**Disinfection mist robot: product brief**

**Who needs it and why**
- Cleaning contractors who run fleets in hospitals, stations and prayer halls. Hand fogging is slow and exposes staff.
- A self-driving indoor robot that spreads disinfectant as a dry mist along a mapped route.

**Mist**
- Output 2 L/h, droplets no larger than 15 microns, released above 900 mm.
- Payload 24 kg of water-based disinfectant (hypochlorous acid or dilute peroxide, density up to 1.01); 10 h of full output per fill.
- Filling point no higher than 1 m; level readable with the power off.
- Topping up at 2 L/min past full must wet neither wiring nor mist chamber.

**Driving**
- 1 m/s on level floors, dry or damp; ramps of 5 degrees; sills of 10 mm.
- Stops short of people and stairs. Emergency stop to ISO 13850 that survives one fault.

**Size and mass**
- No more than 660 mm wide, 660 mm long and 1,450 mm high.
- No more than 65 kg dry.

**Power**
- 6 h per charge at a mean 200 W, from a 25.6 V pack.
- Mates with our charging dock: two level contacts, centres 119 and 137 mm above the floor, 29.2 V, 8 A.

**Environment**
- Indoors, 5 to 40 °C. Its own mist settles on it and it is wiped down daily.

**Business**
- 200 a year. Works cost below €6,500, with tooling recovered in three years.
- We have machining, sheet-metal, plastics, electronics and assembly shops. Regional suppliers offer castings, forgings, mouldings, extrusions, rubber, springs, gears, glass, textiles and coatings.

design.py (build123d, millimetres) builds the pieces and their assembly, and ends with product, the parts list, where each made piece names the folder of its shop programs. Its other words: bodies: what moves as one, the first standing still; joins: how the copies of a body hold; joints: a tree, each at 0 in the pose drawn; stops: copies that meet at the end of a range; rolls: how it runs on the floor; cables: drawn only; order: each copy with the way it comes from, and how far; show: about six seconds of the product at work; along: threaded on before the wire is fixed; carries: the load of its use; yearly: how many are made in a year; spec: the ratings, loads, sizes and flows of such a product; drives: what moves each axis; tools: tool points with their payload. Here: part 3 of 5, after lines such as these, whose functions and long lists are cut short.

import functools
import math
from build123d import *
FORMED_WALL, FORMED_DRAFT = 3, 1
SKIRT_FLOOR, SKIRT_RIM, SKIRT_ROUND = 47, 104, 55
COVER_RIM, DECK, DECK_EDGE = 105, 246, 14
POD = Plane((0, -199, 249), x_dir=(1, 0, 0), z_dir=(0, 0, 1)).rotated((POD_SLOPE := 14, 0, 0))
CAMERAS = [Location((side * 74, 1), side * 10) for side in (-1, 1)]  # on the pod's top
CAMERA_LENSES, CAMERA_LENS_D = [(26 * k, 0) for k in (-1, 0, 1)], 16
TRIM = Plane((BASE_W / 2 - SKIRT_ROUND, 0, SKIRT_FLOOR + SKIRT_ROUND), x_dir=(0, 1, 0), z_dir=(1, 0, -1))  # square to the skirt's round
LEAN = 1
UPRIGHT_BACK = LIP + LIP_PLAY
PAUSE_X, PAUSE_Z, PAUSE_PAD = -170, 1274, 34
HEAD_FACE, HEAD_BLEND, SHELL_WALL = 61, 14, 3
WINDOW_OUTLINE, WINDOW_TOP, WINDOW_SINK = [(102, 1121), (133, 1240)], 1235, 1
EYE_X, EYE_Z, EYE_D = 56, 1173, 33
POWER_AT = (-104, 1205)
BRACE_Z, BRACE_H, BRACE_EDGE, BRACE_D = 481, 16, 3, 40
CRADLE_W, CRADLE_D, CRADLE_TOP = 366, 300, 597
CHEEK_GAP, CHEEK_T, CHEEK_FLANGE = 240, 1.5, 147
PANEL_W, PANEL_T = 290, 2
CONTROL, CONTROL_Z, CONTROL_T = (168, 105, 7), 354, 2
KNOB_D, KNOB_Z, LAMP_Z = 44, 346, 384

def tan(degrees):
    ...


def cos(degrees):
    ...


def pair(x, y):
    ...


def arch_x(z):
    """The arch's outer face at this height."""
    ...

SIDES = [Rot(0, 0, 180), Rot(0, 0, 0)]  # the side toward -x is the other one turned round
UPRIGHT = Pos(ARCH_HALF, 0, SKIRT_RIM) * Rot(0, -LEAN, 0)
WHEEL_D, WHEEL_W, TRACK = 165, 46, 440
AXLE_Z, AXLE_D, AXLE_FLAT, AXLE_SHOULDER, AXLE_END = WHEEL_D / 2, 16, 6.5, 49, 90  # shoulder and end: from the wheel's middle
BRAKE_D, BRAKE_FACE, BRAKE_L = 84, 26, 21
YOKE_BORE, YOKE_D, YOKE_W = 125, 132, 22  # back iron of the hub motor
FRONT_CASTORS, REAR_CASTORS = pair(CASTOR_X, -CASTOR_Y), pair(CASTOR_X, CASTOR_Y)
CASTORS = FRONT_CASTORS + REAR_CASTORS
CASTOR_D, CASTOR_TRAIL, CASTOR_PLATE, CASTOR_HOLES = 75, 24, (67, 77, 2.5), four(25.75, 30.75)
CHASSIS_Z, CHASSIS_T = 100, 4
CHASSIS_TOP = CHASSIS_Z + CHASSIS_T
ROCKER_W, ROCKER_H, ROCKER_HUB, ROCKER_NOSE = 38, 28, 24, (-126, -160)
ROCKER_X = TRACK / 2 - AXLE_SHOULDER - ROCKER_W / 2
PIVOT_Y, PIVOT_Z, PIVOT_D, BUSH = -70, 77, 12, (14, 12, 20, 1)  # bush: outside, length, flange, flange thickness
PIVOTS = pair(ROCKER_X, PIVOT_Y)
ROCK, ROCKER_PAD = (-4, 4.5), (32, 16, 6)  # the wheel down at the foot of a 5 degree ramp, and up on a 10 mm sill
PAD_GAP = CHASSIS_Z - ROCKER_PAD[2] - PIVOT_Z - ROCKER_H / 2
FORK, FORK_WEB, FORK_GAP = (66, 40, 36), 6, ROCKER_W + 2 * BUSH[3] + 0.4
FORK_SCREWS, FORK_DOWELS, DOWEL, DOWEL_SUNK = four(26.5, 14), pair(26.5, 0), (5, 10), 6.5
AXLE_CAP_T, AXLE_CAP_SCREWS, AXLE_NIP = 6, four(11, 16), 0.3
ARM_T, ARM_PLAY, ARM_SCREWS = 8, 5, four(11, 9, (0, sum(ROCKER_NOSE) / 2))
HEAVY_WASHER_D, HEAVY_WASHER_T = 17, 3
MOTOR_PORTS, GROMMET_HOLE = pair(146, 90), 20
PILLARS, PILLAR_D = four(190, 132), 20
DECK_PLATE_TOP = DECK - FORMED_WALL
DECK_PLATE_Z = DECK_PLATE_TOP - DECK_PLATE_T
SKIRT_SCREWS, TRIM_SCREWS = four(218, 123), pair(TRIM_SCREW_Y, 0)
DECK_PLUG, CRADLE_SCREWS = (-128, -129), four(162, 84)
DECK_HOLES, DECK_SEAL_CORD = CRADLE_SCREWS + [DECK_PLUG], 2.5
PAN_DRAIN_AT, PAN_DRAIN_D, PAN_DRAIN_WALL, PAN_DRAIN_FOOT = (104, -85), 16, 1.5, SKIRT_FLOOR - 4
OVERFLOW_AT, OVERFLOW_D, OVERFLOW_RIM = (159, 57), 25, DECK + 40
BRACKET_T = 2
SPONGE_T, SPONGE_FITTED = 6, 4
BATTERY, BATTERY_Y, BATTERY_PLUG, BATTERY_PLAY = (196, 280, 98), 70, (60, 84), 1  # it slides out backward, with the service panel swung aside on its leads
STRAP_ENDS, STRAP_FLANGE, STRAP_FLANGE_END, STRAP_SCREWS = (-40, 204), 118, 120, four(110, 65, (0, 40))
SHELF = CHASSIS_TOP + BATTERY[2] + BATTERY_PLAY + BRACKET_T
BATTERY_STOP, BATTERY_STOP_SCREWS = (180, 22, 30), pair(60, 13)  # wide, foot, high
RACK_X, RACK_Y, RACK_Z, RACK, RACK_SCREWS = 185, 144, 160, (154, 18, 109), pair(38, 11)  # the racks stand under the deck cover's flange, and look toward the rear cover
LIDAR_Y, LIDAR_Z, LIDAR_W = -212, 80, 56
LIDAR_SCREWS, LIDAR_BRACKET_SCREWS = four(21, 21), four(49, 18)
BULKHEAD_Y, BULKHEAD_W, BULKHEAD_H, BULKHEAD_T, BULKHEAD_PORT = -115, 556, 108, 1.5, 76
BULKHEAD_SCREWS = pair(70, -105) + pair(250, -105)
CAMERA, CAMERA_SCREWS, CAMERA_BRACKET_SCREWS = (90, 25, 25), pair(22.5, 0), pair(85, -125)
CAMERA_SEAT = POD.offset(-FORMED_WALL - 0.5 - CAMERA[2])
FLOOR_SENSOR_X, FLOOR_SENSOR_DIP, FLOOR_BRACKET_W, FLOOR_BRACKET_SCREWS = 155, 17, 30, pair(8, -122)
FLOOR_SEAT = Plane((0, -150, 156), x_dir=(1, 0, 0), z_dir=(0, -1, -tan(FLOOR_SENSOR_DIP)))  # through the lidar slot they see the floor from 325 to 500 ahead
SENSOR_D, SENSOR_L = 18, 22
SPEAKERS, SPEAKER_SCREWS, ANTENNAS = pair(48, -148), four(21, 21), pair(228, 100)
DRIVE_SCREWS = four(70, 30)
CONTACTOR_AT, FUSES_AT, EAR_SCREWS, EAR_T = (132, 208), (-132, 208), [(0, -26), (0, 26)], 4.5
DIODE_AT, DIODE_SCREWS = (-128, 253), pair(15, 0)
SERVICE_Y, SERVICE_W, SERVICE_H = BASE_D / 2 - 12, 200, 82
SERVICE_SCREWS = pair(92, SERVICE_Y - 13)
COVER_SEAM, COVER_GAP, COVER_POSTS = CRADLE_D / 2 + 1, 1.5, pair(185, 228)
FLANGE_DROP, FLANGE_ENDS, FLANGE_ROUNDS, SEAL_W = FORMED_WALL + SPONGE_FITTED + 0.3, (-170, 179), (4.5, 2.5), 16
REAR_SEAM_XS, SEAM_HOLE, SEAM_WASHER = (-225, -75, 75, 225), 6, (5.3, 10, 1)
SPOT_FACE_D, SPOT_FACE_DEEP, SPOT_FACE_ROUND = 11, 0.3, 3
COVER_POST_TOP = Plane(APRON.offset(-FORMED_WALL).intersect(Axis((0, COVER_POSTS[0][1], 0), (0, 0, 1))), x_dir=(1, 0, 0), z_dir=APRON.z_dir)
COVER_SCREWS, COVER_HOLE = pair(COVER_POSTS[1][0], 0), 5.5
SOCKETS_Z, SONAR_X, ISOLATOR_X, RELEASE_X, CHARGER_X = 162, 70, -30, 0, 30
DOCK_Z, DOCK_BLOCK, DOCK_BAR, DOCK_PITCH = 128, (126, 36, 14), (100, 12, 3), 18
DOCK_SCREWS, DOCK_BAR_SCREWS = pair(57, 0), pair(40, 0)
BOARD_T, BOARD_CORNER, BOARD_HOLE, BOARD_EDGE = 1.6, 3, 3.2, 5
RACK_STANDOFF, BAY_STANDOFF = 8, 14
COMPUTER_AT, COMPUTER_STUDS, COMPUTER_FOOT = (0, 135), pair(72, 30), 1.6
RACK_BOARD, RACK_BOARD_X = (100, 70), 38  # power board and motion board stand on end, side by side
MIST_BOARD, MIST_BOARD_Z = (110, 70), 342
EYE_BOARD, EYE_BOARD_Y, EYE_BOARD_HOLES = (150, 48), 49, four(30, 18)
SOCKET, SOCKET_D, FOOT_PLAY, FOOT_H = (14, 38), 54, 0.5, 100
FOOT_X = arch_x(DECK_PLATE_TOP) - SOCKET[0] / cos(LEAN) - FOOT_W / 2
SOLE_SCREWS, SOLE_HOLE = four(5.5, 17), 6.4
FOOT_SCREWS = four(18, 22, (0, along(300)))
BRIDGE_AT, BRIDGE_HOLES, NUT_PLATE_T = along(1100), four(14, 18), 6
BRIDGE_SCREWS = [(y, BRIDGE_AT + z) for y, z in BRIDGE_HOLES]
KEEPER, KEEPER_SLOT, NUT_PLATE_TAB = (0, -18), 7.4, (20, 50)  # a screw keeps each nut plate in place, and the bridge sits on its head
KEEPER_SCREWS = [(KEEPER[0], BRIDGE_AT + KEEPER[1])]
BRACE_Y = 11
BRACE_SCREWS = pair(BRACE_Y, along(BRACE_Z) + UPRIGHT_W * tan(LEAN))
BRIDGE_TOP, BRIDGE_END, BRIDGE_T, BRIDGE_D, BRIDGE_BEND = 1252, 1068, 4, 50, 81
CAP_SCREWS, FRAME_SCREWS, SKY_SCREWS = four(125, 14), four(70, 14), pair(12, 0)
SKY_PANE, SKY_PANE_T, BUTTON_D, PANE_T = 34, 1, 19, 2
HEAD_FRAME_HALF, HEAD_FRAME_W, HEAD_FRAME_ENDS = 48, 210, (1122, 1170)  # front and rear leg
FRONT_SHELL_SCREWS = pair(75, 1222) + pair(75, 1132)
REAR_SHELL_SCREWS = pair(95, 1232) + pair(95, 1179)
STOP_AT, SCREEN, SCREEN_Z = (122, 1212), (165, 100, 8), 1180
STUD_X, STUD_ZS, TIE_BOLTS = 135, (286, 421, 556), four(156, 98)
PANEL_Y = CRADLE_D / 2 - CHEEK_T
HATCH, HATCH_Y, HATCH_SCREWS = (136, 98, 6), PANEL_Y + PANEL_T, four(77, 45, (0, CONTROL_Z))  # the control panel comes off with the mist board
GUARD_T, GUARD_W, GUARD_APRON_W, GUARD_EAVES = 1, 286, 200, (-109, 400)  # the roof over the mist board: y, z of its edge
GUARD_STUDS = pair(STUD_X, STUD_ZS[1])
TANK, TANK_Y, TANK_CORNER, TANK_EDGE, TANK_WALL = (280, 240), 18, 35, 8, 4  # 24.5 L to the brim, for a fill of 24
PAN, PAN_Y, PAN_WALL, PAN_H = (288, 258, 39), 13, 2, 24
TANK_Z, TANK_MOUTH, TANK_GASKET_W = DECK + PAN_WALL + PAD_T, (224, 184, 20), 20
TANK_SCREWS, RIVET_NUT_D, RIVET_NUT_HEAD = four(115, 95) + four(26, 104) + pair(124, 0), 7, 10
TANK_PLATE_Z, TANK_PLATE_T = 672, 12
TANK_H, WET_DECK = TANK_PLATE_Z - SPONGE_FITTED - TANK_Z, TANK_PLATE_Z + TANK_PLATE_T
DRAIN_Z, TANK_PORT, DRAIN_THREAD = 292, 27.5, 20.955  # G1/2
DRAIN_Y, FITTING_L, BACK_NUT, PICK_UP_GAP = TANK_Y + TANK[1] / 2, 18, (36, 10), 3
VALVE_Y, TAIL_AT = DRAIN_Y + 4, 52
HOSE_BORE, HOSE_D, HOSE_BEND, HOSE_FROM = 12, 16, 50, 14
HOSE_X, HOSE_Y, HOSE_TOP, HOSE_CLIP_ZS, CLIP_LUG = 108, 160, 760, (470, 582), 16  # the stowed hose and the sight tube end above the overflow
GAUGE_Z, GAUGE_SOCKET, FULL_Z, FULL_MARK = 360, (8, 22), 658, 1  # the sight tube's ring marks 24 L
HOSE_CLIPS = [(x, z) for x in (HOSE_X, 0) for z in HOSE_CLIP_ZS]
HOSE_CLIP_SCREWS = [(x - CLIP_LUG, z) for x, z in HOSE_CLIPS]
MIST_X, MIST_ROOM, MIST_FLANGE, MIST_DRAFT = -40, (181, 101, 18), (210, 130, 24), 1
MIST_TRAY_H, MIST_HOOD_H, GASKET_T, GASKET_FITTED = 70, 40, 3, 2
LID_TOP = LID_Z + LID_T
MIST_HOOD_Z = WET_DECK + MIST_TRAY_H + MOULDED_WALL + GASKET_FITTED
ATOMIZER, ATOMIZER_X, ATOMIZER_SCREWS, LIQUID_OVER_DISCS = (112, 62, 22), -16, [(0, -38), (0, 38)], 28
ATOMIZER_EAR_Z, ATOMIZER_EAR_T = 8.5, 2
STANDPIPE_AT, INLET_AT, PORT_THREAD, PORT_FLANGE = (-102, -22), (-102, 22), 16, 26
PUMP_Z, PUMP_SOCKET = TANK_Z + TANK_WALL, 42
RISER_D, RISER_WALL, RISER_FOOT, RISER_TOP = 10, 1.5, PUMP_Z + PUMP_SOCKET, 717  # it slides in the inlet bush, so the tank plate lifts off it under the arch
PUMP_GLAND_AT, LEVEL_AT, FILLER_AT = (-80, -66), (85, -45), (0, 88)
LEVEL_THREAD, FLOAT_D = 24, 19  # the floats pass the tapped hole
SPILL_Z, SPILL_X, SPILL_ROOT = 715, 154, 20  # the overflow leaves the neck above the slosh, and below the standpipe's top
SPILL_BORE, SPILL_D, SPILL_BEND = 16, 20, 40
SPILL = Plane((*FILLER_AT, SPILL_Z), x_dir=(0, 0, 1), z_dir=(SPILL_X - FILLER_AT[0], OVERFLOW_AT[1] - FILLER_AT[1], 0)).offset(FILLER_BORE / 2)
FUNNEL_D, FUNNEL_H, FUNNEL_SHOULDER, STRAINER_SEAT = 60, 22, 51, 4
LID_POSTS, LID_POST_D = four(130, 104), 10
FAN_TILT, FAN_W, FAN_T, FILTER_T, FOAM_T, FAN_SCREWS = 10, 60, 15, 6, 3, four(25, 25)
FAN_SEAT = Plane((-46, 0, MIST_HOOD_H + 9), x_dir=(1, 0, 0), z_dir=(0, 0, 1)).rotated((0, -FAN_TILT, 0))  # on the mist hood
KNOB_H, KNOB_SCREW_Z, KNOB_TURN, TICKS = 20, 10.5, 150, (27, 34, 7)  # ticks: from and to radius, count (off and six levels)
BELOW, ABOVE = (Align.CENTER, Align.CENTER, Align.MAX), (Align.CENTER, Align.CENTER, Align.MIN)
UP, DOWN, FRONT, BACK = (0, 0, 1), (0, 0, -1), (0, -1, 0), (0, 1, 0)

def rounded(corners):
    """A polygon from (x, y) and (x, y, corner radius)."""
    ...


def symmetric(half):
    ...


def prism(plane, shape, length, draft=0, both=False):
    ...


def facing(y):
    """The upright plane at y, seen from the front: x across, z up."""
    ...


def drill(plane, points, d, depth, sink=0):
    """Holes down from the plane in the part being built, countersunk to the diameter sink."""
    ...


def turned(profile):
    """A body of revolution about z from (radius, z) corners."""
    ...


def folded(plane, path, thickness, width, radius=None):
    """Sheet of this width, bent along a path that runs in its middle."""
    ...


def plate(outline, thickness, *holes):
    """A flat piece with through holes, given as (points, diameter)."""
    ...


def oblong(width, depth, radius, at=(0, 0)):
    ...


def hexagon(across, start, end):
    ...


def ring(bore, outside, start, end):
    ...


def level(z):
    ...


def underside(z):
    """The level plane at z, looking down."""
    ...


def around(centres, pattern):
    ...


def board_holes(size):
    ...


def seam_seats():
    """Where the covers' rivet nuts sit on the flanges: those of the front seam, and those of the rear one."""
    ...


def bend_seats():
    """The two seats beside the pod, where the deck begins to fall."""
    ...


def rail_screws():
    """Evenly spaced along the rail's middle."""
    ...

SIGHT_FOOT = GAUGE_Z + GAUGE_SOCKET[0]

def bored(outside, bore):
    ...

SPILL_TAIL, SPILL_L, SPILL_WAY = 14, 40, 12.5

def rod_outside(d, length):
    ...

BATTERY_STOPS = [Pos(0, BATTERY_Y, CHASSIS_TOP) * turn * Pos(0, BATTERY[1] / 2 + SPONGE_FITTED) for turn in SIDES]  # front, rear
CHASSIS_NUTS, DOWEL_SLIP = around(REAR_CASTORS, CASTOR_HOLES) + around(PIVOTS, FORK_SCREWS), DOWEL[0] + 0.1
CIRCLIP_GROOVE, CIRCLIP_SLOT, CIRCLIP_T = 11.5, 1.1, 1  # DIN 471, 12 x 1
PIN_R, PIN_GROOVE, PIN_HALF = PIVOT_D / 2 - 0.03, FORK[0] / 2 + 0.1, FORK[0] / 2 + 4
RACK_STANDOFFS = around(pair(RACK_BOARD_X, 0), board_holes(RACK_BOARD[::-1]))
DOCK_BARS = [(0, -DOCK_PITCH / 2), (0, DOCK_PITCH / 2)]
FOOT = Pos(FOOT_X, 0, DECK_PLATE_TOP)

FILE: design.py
def make_arch_bridge():
    t, leg = BRIDGE_T, (UPRIGHT_BACK - BRIDGE_T / 2) / cos(LEAN)
    with BuildPart() as bridge:
        add(folded(Plane.XZ, symmetric([(arch_x(z) - leg, z) for z in (BRIDGE_END, BRIDGE_TOP - t / 2)]), t, BRIDGE_D, BRIDGE_BEND))
        for turn in SIDES:
            outside = Plane(turn * UPRIGHT * Plane.YZ.offset(t + 1 - UPRIGHT_BACK).location)
            drill(outside, BRIDGE_SCREWS, 6, t + 2)
            with BuildSketch(outside):  # an open slot that seats on the keeper screw's head
                with Locations(*around(KEEPER_SCREWS, [(0, CAP_HEAD[4][0] / 2 - BRIDGE_D / 2)])):
                    SlotOverall(BRIDGE_D, KEEPER_SLOT, rotation=90)
            extrude(amount=-t - 2, mode=Mode.SUBTRACT)
        for points, d in ((CAP_SCREWS, 4.8), (FRAME_SCREWS, 4), (SKY_SCREWS, 3.4), ([(PAUSE_X, 0)], BUTTON_D + 3)):
            drill(level(BRIDGE_TOP), points, d, t)
    return bridge.part


def make_head_frame():
    t, top, half, y = BRACKET_T, BRIDGE_TOP - BRIDGE_T, HEAD_FRAME_HALF, HEAD_FRAME_HALF - BRACKET_T / 2
    with BuildPart() as frame:
        add(folded(Plane.YZ, [(-y, HEAD_FRAME_ENDS[0]), (-y, top - t / 2), (y, top - t / 2), (y, HEAD_FRAME_ENDS[1])], t, HEAD_FRAME_W))
        drill(level(top), FRAME_SCREWS, 4.5, t)
        drill(level(top), SKY_SCREWS, 9, t)
        drill(facing(-half), FRONT_SHELL_SCREWS, 4.8, t)
        drill(facing(-half), [POWER_AT], 28, t)
        add(prism(facing(-half), oblong(EYE_BOARD[0] + 6, EYE_BOARD[1] + 6, 4, (0, EYE_Z)), -t), mode=Mode.SUBTRACT)
        drill(facing(half - t), REAR_SHELL_SCREWS, CLINCH[4][0], t)
        drill(facing(half - t), FRONT_SHELL_SCREWS[:2], 10, t)  # the driver's way to the front screws
        add(prism(facing(half), oblong(110, 60, 8, (0, SCREEN_Z)), t), mode=Mode.SUBTRACT)
    return frame.part


# ---------------------------------------------------------------- bought units, hidden ones


def make_motor_stator():
    """Hollow axle, spider and toothed core of a hub motor; z runs outward from the wheel's middle."""
    with BuildPart() as stator:
        add(turned([(4, -AXLE_END), (7.2, -AXLE_END), (AXLE_D / 2, 0.8 - AXLE_END), (AXLE_D / 2, -AXLE_SHOULDER), (10, -AXLE_SHOULDER), (10, -22), (8.5, -22), (8.5, -12), (11, -12), (11, -2), (40, -2), (40, -11), (45, -11), (45, 11), (40, 11), (40, 2), (11, 2), (11, 10), (8.5, 10), (8.5, 19.5), (0, 19.5), (0, -4), (4, -4)]))
        with PolarLocations(51.5, 27):
            Box(15, 5, 22)
        with Locations((AXLE_FLAT + 5, 0, -AXLE_SHOULDER)):
            Box(10, 20, AXLE_END - AXLE_SHOULDER, align=BELOW, mode=Mode.SUBTRACT)
    return stator.part


def make_motor_brake():
    """Coil, springs and armature, keyed on the axle. Without current the springs press the armature on the disc."""
    return turned([(10, -BRAKE_FACE - BRAKE_L), (BRAKE_D / 2, -BRAKE_FACE - BRAKE_L, 2), (BRAKE_D / 2, -BRAKE_FACE - 0.15), (10, -BRAKE_FACE - 0.15)])


def make_brake_disc():
    return ring(24, BRAKE_D - 6, -BRAKE_FACE, 2 - BRAKE_FACE)


def make_motor_windings():
    with BuildPart() as coils:
        add(ring(93, 100, -15.5, -13))
        with PolarLocations(51.5, 27):
            Box(11, 9.6, 29)
            Box(16, 5, 22, mode=Mode.SUBTRACT)
    return coils.part


def make_motor_sensors():
    with BuildPart() as board:
        add(ring(46, 78, -3.6, -2))
        with Locations((0, 0, -3.6)), PolarLocations(34, 4, 0, 80):  # three Hall sensors and the encoder's head
            Box(5, 5, 3, align=BELOW)
    return board.part


def make_motor_bearing():
    return turned([(8.5, 0), (11, 0), (11, 0.5), (15, 0.5), (15, 0), (17.46, 0), (17.46, 10), (15, 10), (15, 9.5), (11, 9.5), (11, 10), (8.5, 10)])  # 6003-2RS


def make_motor_magnets():
    with BuildPart() as magnets:
        add(ring(119.4, YOKE_BORE, -YOKE_W / 2, YOKE_W / 2))
        with PolarLocations(59.7, 30):
            Box(4, 1, YOKE_W, mode=Mode.SUBTRACT)
    return magnets.part


def make_motor_yoke():
    """Steel ring that closes the flux behind the magnets; the shell is cast round it."""
    return ring(YOKE_BORE, YOKE_D, -YOKE_W / 2, YOKE_W / 2)


def make_motor_shell():
    with BuildPart() as shell:
        add(turned([(YOKE_BORE / 2, -19), (68, -19), (68, 21), (62, 23), (0, 23), (0, 20.3), (17.5, 20.3), (17.5, 10), (21, 10), (21, 19), (YOKE_BORE / 2, 18)]))
        add(make_motor_yoke(), mode=Mode.SUBTRACT)
    return shell.part


def make_motor_cover():
    with BuildPart() as cover:
        add(turned([(10.3, -24), (24, -24), (26, -22), (68, -22), (68, -19), (21, -19), (21, -12), (17.5, -12), (17.5, -22.2), (10.3, -22.2)]))
        with Locations((0, 0, -22)), PolarLocations(64.5, 6):
            Cylinder(3, 1.5, align=BELOW)
    return cover.part


def make_tyre():
    r, half = WHEEL_D / 2, WHEEL_W / 2
    grooves = [(r - deep, z + step) for z in (-9, 0, 9) for deep, step in ((0, -1), (2, -1), (2, 1), (0, 1))]
    return turned([(68, -half), (r, -half, 8), *grooves, (r, half, 8), (68, half)])


CASTOR_AXLE = Location((0, CASTOR_TRAIL, CASTOR_D / 2 - CHASSIS_Z), (0, 90, 0))


def make_castor_plate():
    t = CASTOR_PLATE[2]
    with BuildPart() as top:
        with Locations((0, 0, -t)):
            add(plate(oblong(*CASTOR_PLATE[:2], 6), t, (CASTOR_HOLES, 7)))
        add(turned([(0, -t), (18, -t), (23, -6.6), (5, -6.6), (5, -14.2), (7.4, -14.2), (4.8, -16.6), (0, -16.6)]))  # upper race and king pin
    return top.part


def make_castor_fork():
    top = -11.5
    with BuildPart() as fork:
        add(folded(Plane.XZ, symmetric([(17.25, -90), (17.25, top - 1.25)]), 2.5, 140, 3.75))
        with BuildSketch(Plane.YZ):
            add(rounded([(-25, top), (25, top), (25, top - 9), (CASTOR_TRAIL + 16, -73, 10), (CASTOR_TRAIL - 6, -73, 10), (-25, top - 9)]))
        extrude(amount=30, both=True, mode=Mode.INTERSECT)
        with Locations((0, 0, top)):  # lower race
            Cone(25, 23, 4.5, align=ABOVE)
            Cylinder(5.1, 20, mode=Mode.SUBTRACT)
        with Locations(CASTOR_AXLE):
            Cylinder(4, 50)
            add([hexagon(13, 18.5, 23.7), hexagon(13, -23.7, -18.5)])
    return fork.part


def make_castor_wheel():
    side = [(4.1, 15.8), (9.2, 15.8), (9.2, 5), (25, 5), (25, 11), (28.5, 11), (28.5, 12.5), (CASTOR_D / 2, 12.5, 4)]
    return turned(side + [(r, -z, *rest) for r, z, *rest in side[::-1]])


def make_bush():
    outside, length, flange, t = BUSH
    r = outside / 2 + 0.04  # oversize for the press fit
    return bored([(r - 0.5, t - length), (r, t - length + 0.8), (r, 0), (flange / 2, 0), (flange / 2, t)], PIVOT_D)


def make_battery():
    with BuildPart() as pack:
        Box(*BATTERY, align=ABOVE)
        fillet(pack.edges(), 4)
        with Locations((BATTERY_PLUG[0], BATTERY[1] / 2, BATTERY_PLUG[1])):  # XT90 socket
            Box(24, 16, 12)
        with Locations((0, BATTERY[1] / 2, 54)):  # handle, folded down
            Box(110, 14, 36)
            with Locations((0, 3.5, 4)):
                Box(94, 7, 28, mode=Mode.SUBTRACT)
    return pack.part


def flanged_case(flange, t, case, screws, d):
    with BuildPart() as unit:
        add(plate(oblong(*flange, 3), t, (screws, d)))
        add(prism(Plane.XY, oblong(*case[:2], 3), case[2]))
    return unit.part


def make_computer():
    with BuildPart() as computer:
        add(flanged_case((156, 80), COMPUTER_FOOT, (130, 78, 23), COMPUTER_STUDS, 4.5))
        with Locations((0, 0, 23)), GridLocations(8, 0, 15, 1):  # cooling ribs
            Box(4, 80, 6, mode=Mode.SUBTRACT)
    return computer.part


def make_servo_drive():
    with BuildPart() as drive:
        add(flanged_case((150, 97), 3, (128, 95, 31), DRIVE_SCREWS, 4.5))
        with Locations((0, 0, 31)), GridLocations(8, 0, 9, 1):
            Box(3, 40, 2, mode=Mode.SUBTRACT)
    return drive.part


def make_contactor():
    with BuildPart() as contactor:
        add(plate(oblong(38, 62, 8), EAR_T, (EAR_SCREWS, 4.5)))
        Cylinder(18.5, 46, align=ABOVE)
        with GridLocations(0, 18, 1, 2):
            Cylinder(3, 54, align=ABOVE)
    return contactor.part


def make_fuse_block():
    with BuildPart() as block:
        add(flanged_case((38, 62), EAR_T, (38, 42, 30), EAR_SCREWS, 4.5))
        with Locations((-8, 0, 30)), GridLocations(0, 9, 1, 4):
            Box(19, 5, 8, align=ABOVE)
    return block.part


def make_charge_diode():
    with BuildPart() as module:  # SOT-227
        add(flanged_case((38, 25), 3, (21, 25, 9.5), DIODE_SCREWS, 4.3))
        with GridLocations(14, 13, 2, 2):
            Cylinder(3, 12, align=ABOVE)
    return module.part


def make_lidar():
    with BuildPart() as lidar:
        add(prism(Plane.XY, oblong(LIDAR_W, LIDAR_W, 5), 31))
        add(turned([(0, 31), (27, 31), (26, 51, 3), (0, 51)]))
        drill(underside(0), LIDAR_SCREWS, 3, 6)
    return lidar.part


def make_depth_camera():
    with BuildPart() as camera:
        with BuildSketch():
            SlotOverall(*CAMERA[:2])
        extrude(amount=CAMERA[2])
        fillet(camera.edges().group_by(Axis.Z)[-1], 2)
        drill(level(CAMERA[2]), CAMERA_LENSES, 12, 1)
        drill(underside(0), CAMERA_SCREWS, 3, 6)
    return camera.part


def make_sky_camera():
    with BuildPart() as camera:
        add(prism(Plane.XY, oblong(34, 34, 3), 18))
        Cylinder(8, 33, align=ABOVE)
        drill(underside(0), SKY_SCREWS, 3, 6)
    return camera.part


def make_speaker():
    """Face down on z = 0."""
    with BuildPart() as speaker:
        add(plate(oblong(52, 52, 5), 2, (SPEAKER_SCREWS, 3.4), ([(0, 0)], 44)))
        add(turned([(22, 2), (24, 2), (15, 18), (20, 18), (20, 32), (0, 32), (0, 9), (7, 12)]))
    return speaker.part


def make_antenna():
    return plate(oblong(14, 50, 2), 2)


def make_touch_screen():
    """Its glass looks to +z and lies on z = 0."""
    with BuildPart() as screen:
        add(prism(Plane.XY, oblong(*SCREEN[:2], 2), -SCREEN[2]))
        add(prism(Plane.XY, oblong(SCREEN[0] - 9, SCREEN[1] - 9, 2.5), SHELL_WALL - 0.5))
        Box(90, 48, 18, align=BELOW)
    return screen.part


def panel_unit(head, head_h, barrel, depth):
    """A round unit for a panel hole: its head lies on z = 0, its threaded barrel points to -z."""
    return turned([(0, -depth), (barrel / 2 - 1, -depth), (barrel / 2, 1 - depth), (barrel / 2, 0), (head / 2, 0), (head / 2, head_h, head_h / 2), (0, head_h)])


def make_panel_nut(d, across=None, high=3):
    with BuildPart() as nut:
        add(hexagon(across or d + 3, -high, 0))
        drill(Plane.XY, [(0, 0)], d, high)
    return nut.part


def make_push_button(head):
    with BuildPart() as button:
        add(panel_unit(head, 2, BUTTON_D, 30))
        add(ring(head - 7.5, head - 6, 1, 2), mode=Mode.SUBTRACT)
    return button.part


def make_isolator():
    with BuildPart() as switch:
        add(panel_unit(28, 6, 22, 34))
        with Locations((0, 0, 6)):
            Cylinder(8, 6)
            Box(2, 9, 10, mode=Mode.SUBTRACT)
    return switch.part


def make_charge_socket():
    with BuildPart() as socket:
        add(panel_unit(24, 2, 20, 18))
        add(ring(16, 19.5, 2, 8))
        with GridLocations(7, 0, 2, 1):
            Cylinder(1.25, 7, align=ABOVE)
    return socket.part


def make_range_sensor():
    with BuildPart() as sensor:
        add(panel_unit(22, 5, SENSOR_D, SENSOR_L))
        drill(level(5), [(0, 0)], 14, 1)
    return sensor.part


def make_lamp():
    return panel_unit(11, 3, 8, 20)


def make_stop_body():
    with BuildPart() as body:
        add(panel_unit(20, 5, 16, 34))
        drill(level(5), [(0, 0)], 13.4, 4.8)
    return body.part


def make_stop_head():
    return turned([(0, 4.2), (6.55, 4.2), (6.55, 13), (15, 13, 1.5), (15, 27, 7), (0, 27)])


def make_deck_connector():
    with BuildPart() as connector:
        add(turned([(0, -10), (8, -10), (8, 0), (HEAVY_WASHER_D / 2, 0), (HEAVY_WASHER_D / 2, 10), (10.5, 10), (10.5, 22), (8, 24), (6, 44), (0, 44)]))
        add(hexagon(24, FORMED_WALL, 8))
    return connector.part

def make_pot_body():
    with BuildPart() as body:
        add(turned([(0, -8.5), (8.25, -8.5, 0.8), (8.25, 0), (3.5, 0), (3.5, 7), (3.06, 7), (3.06, -1.5), (0, -1.5)]))
        with Locations((0, -10, -3)):  # lugs
            Box(14, 15, 2)
        with Locations((7.8, 0, 0.5)):  # locating tab
            Box(0.8, 2.4, 2)
    return body.part


def make_pot_shaft():
    with BuildPart() as shaft:
        add(bored([(3, -1.4), (3, 19.5), (2.5, 20)], 0))
        with Locations((0, -6.5, 15)):
            Box(10, 10, 10, mode=Mode.SUBTRACT)
    return shaft.part


def make_atomizer():
    with BuildPart() as head:
        add(prism(Plane.XY, oblong(*ATOMIZER[:2], 3), ATOMIZER[2]))
        with Locations((0, 0, ATOMIZER_EAR_Z)):
            add(plate(oblong(14, 86, 3), ATOMIZER_EAR_T, (ATOMIZER_SCREWS, 4.3)))
        drill(level(ATOMIZER[2]), [(27 * (i - 1.5), y) for i in range(4) for y in (-14, 14)], 20, 2.5, sink=24)
    return head.part


def make_pump():
    """Its outlet lies on the z axis."""
    with BuildPart() as pump:
        add(prism(Plane.XY, oblong(52, 38, 8, (17, 0)), 38))
        Cylinder(8, 54, align=ABOVE)
        drill(level(54), [(0, 0)], RISER_D - 0.15, 54 - PUMP_SOCKET)
        drill(level(54), [(0, 0)], 7, 46)
        drill(facing(-19), [(0, 12)], 7, 19)
    return pump.part


def make_level_switch():
    """It screws in from above; z = 0 under its head."""
    with BuildPart() as probe:
        add(bored([(4, -417), (4, -TANK_PLATE_T), (LEVEL_THREAD / 2, -TANK_PLATE_T), (LEVEL_THREAD / 2, 0)], 0))
        add(hexagon(30, 0, 8))
        for z in (-52, -412):  # floats: full and low
            add(turned([(4, z), (FLOAT_D / 2, z, 2), (FLOAT_D / 2, z + 22, 2), (4, z + 22)]))
    return probe.part


def make_strainer():
    return turned([(17.7, 0), (17.7, 2), (14.5, 2), (12.5, -69), (0, -69), (0, -70), (13.5, -70), (15.5, 0)])


def make_fan_frame():
    with BuildPart() as frame:
        add(plate(oblong(FAN_W, FAN_W, 4), FAN_T, (FAN_SCREWS, 4.3), ([(0, 0)], FAN_W - 3)))
        Cylinder(13, 2.5, align=ABOVE)
        Cylinder(1.5, 11, align=ABOVE)
        with PolarLocations(20.5, 4):
            Box(17, 3, 2.5, align=ABOVE)
    return frame.part


def make_fan_rotor():
    with BuildPart() as rotor:
        add(turned([(1.55, 3), (13, 3), (13, FAN_T - 0.6, 1), (0, FAN_T - 0.6), (0, 11.2), (1.55, 11.2)]))
        with Locations((0, 0, 8.6)), PolarLocations(19, 7):
            Box(16, 14, 0.9, rotation=(40, 0, 0))
    return rotor.part


def make_air_filter():
    return ring(0, FAN_W - 4.6, 0, FOAM_T)


def make_fan_guard():
    with BuildPart() as guard:
        add(plate(oblong(FAN_W, FAN_W, 4), FILTER_T, (FAN_SCREWS, 4.3), ([(0, 0)], FAN_W - 5)))
        with Locations((0, 0, FILTER_T)), GridLocations(7, 0, 6, 1):
            Box(2, FAN_W - 2, 2, align=BELOW)
    return guard.part


def make_grommet(panel, bore=13, hole=GROMMET_HOLE):
    """Push-in type with a tapered lip. The panel lies from z = 0 down."""
    r, rim, low = hole / 2, hole / 2 + 2.5, -panel - 3
    return turned([(bore / 2, low, 0.4), (r - 0.5, low), (r + 1.2, -panel), (r, -panel), (r, 0), (rim, 0, 0.8), (rim, 2, 0.8), (bore / 2, 2, 0.4)])


def make_gland():
    with BuildPart() as gland:
        add(hexagon(15, 0, 3.5))
        add(bored([(6, -8), (6, 5.5), (8.4, 5.5), (8.4, 16), (6, 22)], 0))
        drill(level(22), [(0, 0)], 5, 30)
    return gland.part


def make_drain_fitting():
    return turned([(7, -FITTING_L), (13.5, -FITTING_L), (13.5, 0), (19, 0), (19, 4), (DRAIN_THREAD / 2, 4), (DRAIN_THREAD / 2, -10), (7, -10)])


def bent_tube(corners, radius, bore, outside):
    with BuildPart() as tube:
        with BuildLine() as path:
            FilletPolyline(*corners, radius=radius)
        with BuildSketch(Plane(corners[0], z_dir=Vector(corners[1]) - Vector(corners[0]))):
            Circle(outside / 2)
            Circle(bore / 2, mode=Mode.SUBTRACT)
        sweep(path=path.wire())
    return tube.part


def make_pick_up():
    """It plugs into the drain fitting, whose inner end is the origin. With the hose hung over the base's edge it siphons the tank down to its mouth."""
    return bent_tube([(0, 8, 0), (0, -14, 0), (0, -14, TANK_Z + TANK_WALL + PICK_UP_GAP - DRAIN_Z)], 12, 10, 14.1)


def make_drain_hose():
    y = VALVE_Y + TAIL_AT
    return bent_tube([(HOSE_FROM, y, DRAIN_Z), (HOSE_X, y, DRAIN_Z), (HOSE_X, HOSE_Y, HOSE_CLIP_ZS[0] - 40), (HOSE_X, HOSE_Y, HOSE_TOP)], HOSE_BEND, HOSE_BORE, HOSE_D)


def make_overflow_hose():
    return bent_tube([SPILL.offset(SPILL_TAIL).origin, (SPILL_X, OVERFLOW_AT[1], SPILL_Z), (*OVERFLOW_AT, DECK)], SPILL_BEND, SPILL_BORE, SPILL_D)


def make_hose_clamp(d):
    with BuildPart() as clamp:
        add(ring(d - 0.6, d + 0.8, 0, 7))
        with Locations((0, d / 2 + 1.5)):  # its ear, pinched shut
            Box(5, 3, 7, align=ABOVE)
    return clamp.part


def make_gauge_elbow():
    """Its thread points to -z, and its socket to +y."""
    reach, (floor, mouth) = HOSE_Y - VALVE_Y, GAUGE_SOCKET
    socket = Plane((0, mouth, reach), z_dir=BACK)
    with BuildPart() as elbow:
        Cylinder(DRAIN_THREAD / 2, 10, align=BELOW)
        add(hexagon(25, 0, 6))
        Cylinder(8, reach, align=ABOVE)
        with Locations(socket):
            Cylinder(HOSE_D / 2 + 2.5, mouth + 9, align=BELOW)
        drill(socket, [(0, 0)], HOSE_D + 0.2, mouth - floor)
        drill(socket, [(0, 0)], HOSE_BORE, mouth + 6)
        drill(level(reach), [(0, 0)], 10, reach + 10)
    return elbow.part


def make_hose_clip():
    """Its foot lies on z = 0 under the hose, which runs along y and snaps in from -x."""
    rise, r = HOSE_Y - PANEL_Y, HOSE_D / 2
    with BuildPart() as clip:
        with BuildSketch(Plane.XZ):
            with Locations((-4, 0)):
                Rectangle(CLIP_LUG + 10, 3, align=(Align.MIN, Align.MIN))
            with Locations((0, rise)):
                Circle(r + 2)
                Circle(r, mode=Mode.SUBTRACT)
                Rectangle(HOSE_D, HOSE_D - 1.6, align=(Align.MAX, Align.CENTER), mode=Mode.SUBTRACT)
        extrude(amount=7, both=True)
        drill(level(3), [(CLIP_LUG, 0)], 4.5, 3)
    return clip.part


def make_valve_body():
    with BuildPart() as body:
        add(hexagon(25, 0, 44))
        Cylinder(DRAIN_THREAD / 2, 10, align=BELOW)
        Cylinder(9, TAIL_AT + 9, align=ABOVE)
        with Locations(Location((0, 0, TAIL_AT), (0, 90, 0))):  # elbow hose tail
            add(bored([(HOSE_BORE / 2, 0), (HOSE_BORE / 2, 30), (HOSE_BORE / 2 + 0.4, 30), (HOSE_BORE / 2 - 0.5, 38)], 0))
            Cylinder(4.5, 38, align=ABOVE, mode=Mode.SUBTRACT)
        drill(level(TAIL_AT + 5), [(0, 0)], 10, TAIL_AT + 15)
        with Locations((0, 0, 28)):
            Sphere(9.05, mode=Mode.SUBTRACT)
        drill(facing(-13), [(0, 28)], 6.1, 8)
    return body.part


def make_valve_ball():
    with BuildPart() as ball:
        Sphere(9)
        with Locations((0, -11, 0)):
            Cylinder(3, 8, rotation=(90, 0, 0))
        with Locations((0, -19, 0)):
            Box(30, 10, 6)
        Cylinder(5, 20, rotation=(0, 90, 0), mode=Mode.SUBTRACT)
    return ball.part


# ---------------------------------------------------------------- standard parts

CLINCH = {4: (5.4, 7.9, 2), 6: (8.7, 11, 4)}  # shank, body, height
BUTTON_HEAD = {3: (5.7, 1.65, 2), 4: (7.6, 2.2, 2.5), 5: (9.5, 2.75, 3), 6: (10.5, 3.3, 4)}  # ISO 7380: across, high, key
CAP_HEAD = {4: (7, 3), 6: (10, 5)}  # ISO 4762: across, key
NUT = {3: (5.5, 2.4), 4: (7, 3.2)}  # ISO 4032
WASHER = {4: (4.3, 9, 0.8), 6: (6.4, 12, 1.6)}  # ISO 7089


def screw(d, length, head, key):
    with BuildPart() as body:
        add(bored([(0.39 * d, -length), (d / 2, 0.11 * d - length), *head], 0))
        add(hexagon(key, head[-1][1] - 0.4 * d, head[-1][1]), mode=Mode.SUBTRACT)
    return body.part


@functools.cache
def make_button_screw(d, length):
    across, high, key = BUTTON_HEAD[d]
    return screw(d, length, [(d / 2, 0), (across / 2, 0), (across / 2, 0.4 * high, 0.6 * high), (key * 0.62, high)], key)


@functools.cache
def make_cap_screw(d, length):
    across, key = CAP_HEAD[d]
    return screw(d, length, [(d / 2, 0), (across / 2, 0), (across / 2, 0.9 * d), (0.45 * across, d)], key)


@functools.cache
def make_sunk_screw(d, length):
    return screw(d, length, [(d / 2, -0.62 * d), (1.12 * d, 0)], BUTTON_HEAD[d][2])


def make_set_screw():
    return screw(4, 16, [(2, 0)], 2)


@functools.cache
def make_tapping_screw(d):
    with BuildPart() as body:
        add(turned([(0, -9.5), (0.1 * d, -9.5), (d / 2, 0.8 * d - 9.5), (d / 2, 0), (0.95 * d, 0), (0.95 * d, 0.83 * d, 0.35 * d), (0, 0.83 * d)]))
        with Locations((0, 0, 0.83 * d)), PolarLocations(0, 2, 0, 180):
            Box(d, 0.2 * d, d, mode=Mode.SUBTRACT)
    return body.part


@functools.cache
def make_nut(d):
    with BuildPart() as nut:
        add(hexagon(NUT[d][0], 0, NUT[d][1]))
        drill(level(NUT[d][1]), [(0, 0)], d, NUT[d][1])
    return nut.part


def make_lock_nut():
    with BuildPart() as nut:  # ISO 10511 M4
        add(make_nut(4))
        add(bored([(3.3, 3.2), (3.3, 4.5), (2.8, 5)], 4))
    return nut.part


def make_clinch_nut(d):
    shank, body, high = CLINCH[d]
    return bored([(shank / 2, -0.9), (shank / 2, 0), (body / 2, 0), (body / 2, high)], d)


def make_rivet_nut():
    with BuildPart() as nut:
        add(bored([(RIVET_NUT_D / 2, -18), (RIVET_NUT_D / 2, 0), (RIVET_NUT_HEAD / 2, 0), (RIVET_NUT_HEAD / 2, SPONGE_FITTED)], 0))
        drill(level(SPONGE_FITTED), [(0, 0)], 5, SPONGE_FITTED + 16)
    return nut.part


def make_hex_standoff(length, d=4, across=7):
    with BuildPart() as standoff:
        add(hexagon(across, 0, length))
        Cylinder(d / 2, 2 * d, align=BELOW)
        drill(level(length), [(0, 0)], d, 2.5 * d)
    return standoff.part


def make_clinch_standoff(length):
    return ring(3, 4.2, 0, length)


def make_stud():
    return bored([(2, 0), (2, 9.5), (1.55, 10)], 0)


def make_insert():
    return ring(4, 5, -8, 0)


def make_washer(d):
    bore, outside, t = WASHER[d]
    return ring(bore, outside, 0, t)


def make_seam_washer():
    return ring(*SEAM_WASHER[:2], 0, SEAM_WASHER[2])


def make_dowel():
    return bored(rod_outside(*DOWEL), 0)  # ISO 2338


def make_circlip():
    r, lug, gap = CIRCLIP_GROOVE / 2, 3.3, 3.3
    with BuildPart() as clip:
        with BuildSketch():
            with Locations((0, 0.36)):  # off centre: the ring thins toward its lugs
                Circle(r + 1.44)
            Rectangle(gap + 2 * lug, r + lug, align=(Align.CENTER, Align.MAX))
            Circle(r + lug, mode=Mode.INTERSECT)
            Circle(r, mode=Mode.SUBTRACT)
            Rectangle(gap, 2 * r, align=(Align.CENTER, Align.MAX), mode=Mode.SUBTRACT)
            with Locations(*pair((gap + lug) / 2, -6.5)):  # for the pliers
                Circle(0.85, mode=Mode.SUBTRACT)
        extrude(amount=CIRCLIP_T)
    return clip.part


def make_heavy_washer():
    return ring(6.4, HEAVY_WASHER_D, 0, HEAVY_WASHER_T)  # DIN 7349 M6


def make_o_ring(bore, cord):
    with BuildPart() as seal:
        Torus((bore + cord) / 2, cord / 2)
    return seal.part


# ---------------------------------------------------------------- where each copy stands


def up(points, z):
    return [Pos(x, y, z) for x, y in points]


def down(points, z):
    return [Pos(x, y, z) * Rot(180, 0, 0) for x, y in points]


def front(points, y):
    return [Pos(x, y, z) * Rot(90, 0, 0) for x, z in points]


def back(points, y):
    return [Pos(x, y, z) * Rot(0, 0, 180) * Rot(90, 0, 0) for x, z in points]


def on(plane, points):
    return [plane.location * Pos(*p) for p in points]


def both(*places):
    return [turn * place for turn in SIDES for place in places]


def on_pivots(reach):
    """On both pivots' axes, this far to either side of the rocker's middle, looking out."""
    return [Pos(x + i * reach, y, PIVOT_Z) * Rot(0, i * 90, 0) for x, y in PIVOTS for i in (-1, 1)]


def on_seams(rise, sunk=0):
    return [seat.offset(rise - sunk if seat in bend_seats() else rise).location for seats in seam_seats() for seat in seats]


def on_upright(depth, points):
    """On both uprights, this far in from the arch's outer face, looking out."""
    return both(*[UPRIGHT * place for place in on(Plane.YZ.offset(-depth), points)])


HERE, MIDDLE = [Location()], [(0, 0)]
HUB = Pos(TRACK / 2, 0, AXLE_Z) * Rot(0, 90, 0)
BOARDS_Y, BOARD_SCREWS, DRIVE_BOLTS = RACK_Y + RACK_STANDOFF, around([(-RACK_X, RACK_Z)], RACK_STANDOFFS), around([(RACK_X, RACK_Z)], DRIVE_SCREWS)
FLOOR_SENSORS = pair(FLOOR_SENSOR_X, 0)
BAY_Y, BAY_SCREWS = BAY_STANDOFF - HATCH_Y, around([(0, MIST_BOARD_Z)], board_holes(MIST_BOARD))
STUDS = [(x, z) for x in (-STUD_X, STUD_X) for z in STUD_ZS]
DOCK_BOLTS = around(around([(0, DOCK_Z)], DOCK_BARS), DOCK_BAR_SCREWS)
DRAIN, GAUGE = [(0, DRAIN_Z)], [(0, GAUGE_Z)]
VALVE = Pos(0, VALVE_Y, DRAIN_Z) * Rot(-90, 0, 0)
MIST_HOOD = Pos(MIST_X, 0, MIST_HOOD_Z)
FAN = Plane(MIST_HOOD * FAN_SEAT.location)
POT, KNOB_Y = [(0, KNOB_Z)], -HATCH_Y - CONTROL_T - 1
FACE_Y, PORTS = WINDOW_SINK - HEAD_FACE, [STANDPIPE_AT, INLET_AT]

PLACES = {
    "Chassis plate": up(MIDDLE, CHASSIS_Z),
    "Motor grommet": up(MOTOR_PORTS, CHASSIS_TOP),
    "Castor plate": up(CASTORS, CHASSIS_Z),
    "Castor fork": up(CASTORS, CHASSIS_Z),
    "Castor wheel": [place * CASTOR_AXLE for place in up(CASTORS, CHASSIS_Z)],
    "Chassis nut": up(CHASSIS_NUTS, CHASSIS_TOP),
    "Front castor bolt": down(around(FRONT_CASTORS, CASTOR_HOLES), CHASSIS_Z - CASTOR_PLATE[2]),
    "Rear castor bolt": down(around(REAR_CASTORS, CASTOR_HOLES), CHASSIS_Z - CASTOR_PLATE[2]),
    **{name: both(HUB) for name in ("Motor stator", "Motor windings", "Motor sensors", "Motor brake", "Brake disc", "Motor magnets", "Motor yoke", "Motor shell", "Motor cover", "Tyre")},
    "Motor bearing": both(HUB * Pos(0, 0, -22), HUB * Pos(0, 0, 10)),
    "Rocker": up(pair(ROCKER_X, 0), AXLE_Z),
    "Axle cap": both(Pos(ROCKER_X, 0, AXLE_Z - AXLE_FLAT - AXLE_CAP_T)),
    "Axle cap screw": both(*down(around([(ROCKER_X, 0)], AXLE_CAP_SCREWS), AXLE_Z - AXLE_FLAT - AXLE_CAP_T)),
    "Castor arm": [Pos(*FRONT_CASTORS[0], CHASSIS_Z + ARM_T) * Rot(0, 180, 0), Pos(*FRONT_CASTORS[1], CHASSIS_Z)],
    "Arm screw": up(around(pair(ROCKER_X, 0), ARM_SCREWS), CHASSIS_Z + ARM_T),
    "Pivot bush": on_pivots(ROCKER_W / 2),
    "Pivot pin": on_pivots(0)[1::2],
    "Pivot circlip": on_pivots(PIN_GROOVE + (CIRCLIP_SLOT - CIRCLIP_T) / 2),
    "Pivot fork": up(PIVOTS, CHASSIS_Z),
    "Fork dowel": up(around(PIVOTS, FORK_DOWELS), CHASSIS_Z - DOWEL_SUNK),
    "Fork screw": down(around(PIVOTS, FORK_SCREWS), CHASSIS_Z - FORK[2]),
    "Rocker pad": down(around(PIVOTS, [(0, PAD_GAP / tan(end) - math.copysign(ROCKER_PAD[1] / 2, end)) for end in ROCK]), CHASSIS_Z),
    "Battery strap": up(MIDDLE, CHASSIS_TOP),
    "Strap screw": up(STRAP_SCREWS, CHASSIS_TOP + BRACKET_T),
    "Battery": up([(0, BATTERY_Y)], CHASSIS_TOP),
    "Battery stop": BATTERY_STOPS,
    "Battery pad": [stop * place for stop in BATTERY_STOPS for place in front([(0, 18)], 0)],
    "Battery stop screw": [stop * place for stop in BATTERY_STOPS for place in up(BATTERY_STOP_SCREWS, BRACKET_T)],
    "Computer stud": up(around([COMPUTER_AT], COMPUTER_STUDS), SHELF - BRACKET_T),
    "Computer": up([COMPUTER_AT], SHELF),
    "Computer nut": up(around([COMPUTER_AT], COMPUTER_STUDS), SHELF + COMPUTER_FOOT),
    "Rack": up(pair(RACK_X, RACK_Y), CHASSIS_TOP),
    "Rack screw": up(around(pair(RACK_X, RACK_Y), RACK_SCREWS), CHASSIS_TOP + BRACKET_T),
    "Rack standoff": back(BOARD_SCREWS, RACK_Y),
    **{name: [place * Rot(0, 0, 90) for place in back([(x - RACK_X, RACK_Z)], BOARDS_Y)] for name, x in (("Power board", RACK_BOARD_X), ("Motion board", -RACK_BOARD_X))},
    "Board screw": back(BOARD_SCREWS, BOARDS_Y + BOARD_T),
    "Drive nut": front(DRIVE_BOLTS, RACK_Y),
    "Servo drive": back([(RACK_X, RACK_Z)], RACK_Y + BRACKET_T),
    "Drive screw": back(DRIVE_BOLTS, RACK_Y + BRACKET_T + 3),
    "Contactor": up([CONTACTOR_AT], CHASSIS_TOP),
    "Fuse block": up([FUSES_AT], CHASSIS_TOP),
    "Charge diode": up([DIODE_AT], CHASSIS_TOP),
    "Unit screw": up(around([DIODE_AT], DIODE_SCREWS), CHASSIS_TOP + 3) + up(around([CONTACTOR_AT, FUSES_AT], EAR_SCREWS), CHASSIS_TOP + EAR_T),
    "Lidar bracket": up([(0, LIDAR_Y)], CHASSIS_Z - BRACKET_T),
    "Lidar": up([(0, LIDAR_Y)], LIDAR_Z),
    "Lidar screw": down(around([(0, LIDAR_Y)], LIDAR_SCREWS), LIDAR_Z - BRACKET_T),
    "Lidar bracket screw": down(around([(0, LIDAR_Y)], LIDAR_BRACKET_SCREWS), CHASSIS_Z - BRACKET_T),
    "Speaker": up(SPEAKERS, CHASSIS_TOP),
    "Speaker screw": up(around(SPEAKERS, SPEAKER_SCREWS), CHASSIS_TOP + 2),
    "Bulkhead": up([(0, BULKHEAD_Y)], CHASSIS_TOP),
    "Bulkhead grommet": front([(0, CHASSIS_TOP + BULKHEAD_PORT)], BULKHEAD_Y),
    "Bulkhead screw": up(BULKHEAD_SCREWS, CHASSIS_TOP + BULKHEAD_T),
    "Service panel": up([(0, SERVICE_Y)], CHASSIS_TOP),
    "Service panel screw": up(SERVICE_SCREWS, CHASSIS_TOP + BRACKET_T),
    "Isolator": back([(ISOLATOR_X, SOCKETS_Z)], SERVICE_Y),
    "Isolator nut": back([(ISOLATOR_X, SOCKETS_Z)], SERVICE_Y - BRACKET_T),
    "Release button": back([(RELEASE_X, SOCKETS_Z)], SERVICE_Y),
    "Release button nut": back([(RELEASE_X, SOCKETS_Z)], SERVICE_Y - BRACKET_T),
    "Charge socket": back([(CHARGER_X, SOCKETS_Z)], SERVICE_Y),
    "Charge socket nut": back([(CHARGER_X, SOCKETS_Z)], SERVICE_Y - BRACKET_T),
    "Sonar": back(pair(SONAR_X, SOCKETS_Z), SERVICE_Y),
    "Sonar nut": back(pair(SONAR_X, SOCKETS_Z), SERVICE_Y - BRACKET_T),
    "Dock block": back([(0, DOCK_Z)], SERVICE_Y),
    "Dock block screw": front(around([(0, DOCK_Z)], DOCK_SCREWS), SERVICE_Y - BRACKET_T),
    "Dock contact": back(around([(0, DOCK_Z)], DOCK_BARS), SERVICE_Y + DOCK_BLOCK[2]),
    "Contact screw": back(DOCK_BOLTS, SERVICE_Y + DOCK_BLOCK[2] + DOCK_BAR[2]),
    "Contact nut": front(DOCK_BOLTS, SERVICE_Y),
    "Pillar": up(PILLARS, CHASSIS_TOP),
    "Cover post": up(COVER_POSTS, CHASSIS_TOP),
    "Pillar screw": down(PILLARS + COVER_POSTS, CHASSIS_Z),
    "Deck plate": up(MIDDLE, DECK_PLATE_Z),
    "Deck plate screw": up(PILLARS, DECK_PLATE_TOP),
    "Arch foot": both(FOOT),
    "Sole screw": down(around(pair(FOOT_X, 0), SOLE_SCREWS), DECK_PLATE_Z),
    "Camera bracket": HERE,
    "Camera bracket screw": down(CAMERA_BRACKET_SCREWS, DECK_PLATE_Z - BRACKET_T),
    "Depth camera": [CAMERA_SEAT.location * camera for camera in CAMERAS],
    "Camera screw": [CAMERA_SEAT.location * camera * place for camera in CAMERAS for place in down(CAMERA_SCREWS, -BRACKET_T)],
    "Floor bracket": up(FLOOR_SENSORS, 0),
    "Floor bracket screw": down(around(FLOOR_SENSORS, FLOOR_BRACKET_SCREWS), DECK_PLATE_Z - BRACKET_T),
    "Floor sensor": on(FLOOR_SEAT, FLOOR_SENSORS),
    "Floor sensor nut": on(FLOOR_SEAT.offset(-BRACKET_T), FLOOR_SENSORS),
    "Deck connector": up([DECK_PLUG], DECK_PLATE_TOP),
    "Deck seal": up(DECK_HOLES, DECK_PLATE_TOP + DECK_SEAL_CORD / 2),
    "Deck cover": HERE,
    "Front seal": HERE,
    "Rear seal": HERE,
    "Seam nut": on_seams(0, SPOT_FACE_DEEP),
    "Seam washer": on_seams(FLANGE_DROP),
    "Seam screw": on_seams(FLANGE_DROP + SEAM_WASHER[2]),
    "Front cover": HERE,
    "Rear cover": HERE,
    "Rear cover washer": on(COVER_POST_TOP.offset(FORMED_WALL), COVER_SCREWS),
    "Rear cover screw": on(COVER_POST_TOP.offset(FORMED_WALL + WASHER[4][2]), COVER_SCREWS),
    "Camera pane": [POD.location * camera for camera in CAMERAS],
    "Camera lens": [POD.location * camera * Pos(*lens) for camera in CAMERAS for lens in CAMERA_LENSES],
    "Antenna": down(ANTENNAS, DECK_PLATE_TOP),
    "Boot": SIDES,
    "Skirt standoff": down(SKIRT_SCREWS, CHASSIS_Z),
    "Skirt": HERE,
    "Skirt screw": down(SKIRT_SCREWS, SKIRT_FLOOR),
    "Side trim": both(TRIM.location),
    "Trim screw": both(*[TRIM.location * place for place in down(TRIM_SCREWS, SKIRT_ROUND - FORMED_WALL - 0.1)]),
    "Bumper": HERE,
    "Bumper rail": up(MIDDLE, CHASSIS_TOP),
    "Rail screw": down(rail_screws(), CHASSIS_Z),
    "Cradle spacer": up(CRADLE_SCREWS, DECK_PLATE_TOP),
    "Cheek": both(Pos(CRADLE_W / 2, 0, DECK)),
    "Front stud": back(STUDS, -CRADLE_D / 2),
    "Rear stud": front(STUDS, CRADLE_D / 2),
    "Tie nut": down(sorted(TIE_BOLTS), CRADLE_TOP - CHEEK_T),
    "Front panel": front([(0, DECK)], PANEL_T - PANEL_Y),
    "Rear panel": back([(0, DECK)], PANEL_Y - PANEL_T),
    "Splash guard": HERE,
    "Guard nut": back(GUARD_STUDS, PANEL_T - PANEL_Y + GUARD_T),
    "Front panel nut": back([stud for stud in STUDS if stud not in GUARD_STUDS], PANEL_T - PANEL_Y),
    "Rear panel nut": front(STUDS, PANEL_Y - PANEL_T),
    "Cradle screw": up(CRADLE_SCREWS, DECK + CHEEK_T),
    "Hatch nut": back(HATCH_SCREWS, PANEL_T - PANEL_Y),
    "Hatch screw": front(HATCH_SCREWS, -HATCH_Y),
    "Control plate": front(POT, -PANEL_Y),
    "Control panel": front(POT, -HATCH_Y),
    "Potentiometer": front(POT, -PANEL_Y),
    "Potentiometer shaft": front(POT, -PANEL_Y),
    "Potentiometer nut": back(POT, -HATCH_Y),
    "Knob": front(POT, KNOB_Y),
    "Knob screw": down([(0, KNOB_Y - KNOB_SCREW_Z)], KNOB_Z - 17.5),
    "Lamp": front([(0, LAMP_Z)], -HATCH_Y - CONTROL_T),
    "Lamp nut": front([(0, LAMP_Z)], -PANEL_Y),
    "Bay standoff": back(BAY_SCREWS, -HATCH_Y),
    "Mist board": back([(0, MIST_BOARD_Z)], BAY_Y),
    "Mist board screw": back(BAY_SCREWS, BAY_Y + BOARD_T),
    "Upright": both(UPRIGHT),
    "Foot screw": on_upright(UPRIGHT_BACK, FOOT_SCREWS),
    "Brace": both(Pos(CRADLE_W / 2, 0, BRACE_Z)),
    "Inner brace screw": both(*on(-Plane.YZ.offset(CRADLE_W / 2 - CHEEK_T), pair(BRACE_Y, -BRACE_Z))),
    "Outer brace screw": on_upright(SOCKET[1], BRACE_SCREWS),
    "Nut plate": on_upright(SOCKET[0] + NUT_PLATE_T, [(0, BRIDGE_AT)]),
    "Keeper screw": on_upright(UPRIGHT_BACK, KEEPER_SCREWS),
    "Arch bridge": HERE,
    "Bridge screw": on_upright(UPRIGHT_BACK - BRIDGE_T, BRIDGE_SCREWS),
    "Upright cover": both(UPRIGHT),
    "Drip pan": up(MIDDLE, DECK),
    "Pan drain": up([PAN_DRAIN_AT], PAN_DRAIN_FOOT),
    "Tank pad": up([(0, TANK_Y - 70), (0, TANK_Y), (0, TANK_Y + 70)], DECK + PAN_WALL),
    "Tank": up([(0, TANK_Y)], TANK_Z),
    "Tank nut": up(around([(0, TANK_Y)], TANK_SCREWS), TANK_Z + TANK_H),
    "Drain fitting": back(DRAIN, DRAIN_Y),
    "Drain fitting nut": back(DRAIN, DRAIN_Y - TANK_WALL),
    "Drain valve": [VALVE],
    "Drain valve ball": [VALVE * Pos(0, 0, 28)],
    "Pick-up": up([(0, DRAIN_Y - FITTING_L)], DRAIN_Z),
    "Drain hose": HERE,
    "Hose clamp": [Pos(HOSE_FROM + 5, VALVE_Y + TAIL_AT, DRAIN_Z) * Rot(0, 90, 0)],
    "Gauge fitting": back(GAUGE, DRAIN_Y),
    "Gauge fitting nut": back(GAUGE, DRAIN_Y - TANK_WALL),
    "Gauge elbow": back(GAUGE, VALVE_Y),
    "Sight tube": up([(0, HOSE_Y)], SIGHT_FOOT),
    "Overflow spigot": [SPILL.location],
    "Overflow clamp": [SPILL.offset(SPILL_TAIL + 7).location],
    "Overflow hose": HERE,
    "Overflow pipe": up([OVERFLOW_AT], PAN_DRAIN_FOOT),
    "Hose clip": back(HOSE_CLIPS, PANEL_Y),

    "Hose clip nut": front(HOSE_CLIP_SCREWS, PANEL_Y - PANEL_T),
    "Hose clip screw": back(HOSE_CLIP_SCREWS, PANEL_Y + 3),
    "Tank gasket": up([(0, TANK_Y)], TANK_PLATE_Z - SPONGE_T),
    "Tie spacer": up(TIE_BOLTS, CRADLE_TOP),
    "Tank plate": up(MIDDLE, TANK_PLATE_Z),
    "Tank screw": up(around([(0, TANK_Y)], TANK_SCREWS), WET_DECK),
    "Tie washer": up(TIE_BOLTS, WET_DECK),
    "Tie bolt": up(TIE_BOLTS, WET_DECK + WASHER[6][2]),
    "Lid post": up(LID_POSTS, WET_DECK),
    "Lid post screw": down(LID_POSTS, TANK_PLATE_Z),
    "Filler neck": up([FILLER_AT], WET_DECK),
    "Filler funnel": up([FILLER_AT], LID_TOP),
    "Funnel seal": up([FILLER_AT], LID_TOP + GASKET_FITTED - GASKET_T),
    "Strainer": up([FILLER_AT], LID_TOP + STRAINER_SEAT),
    "Filler plug": up([FILLER_AT], LID_TOP + FUNNEL_H),
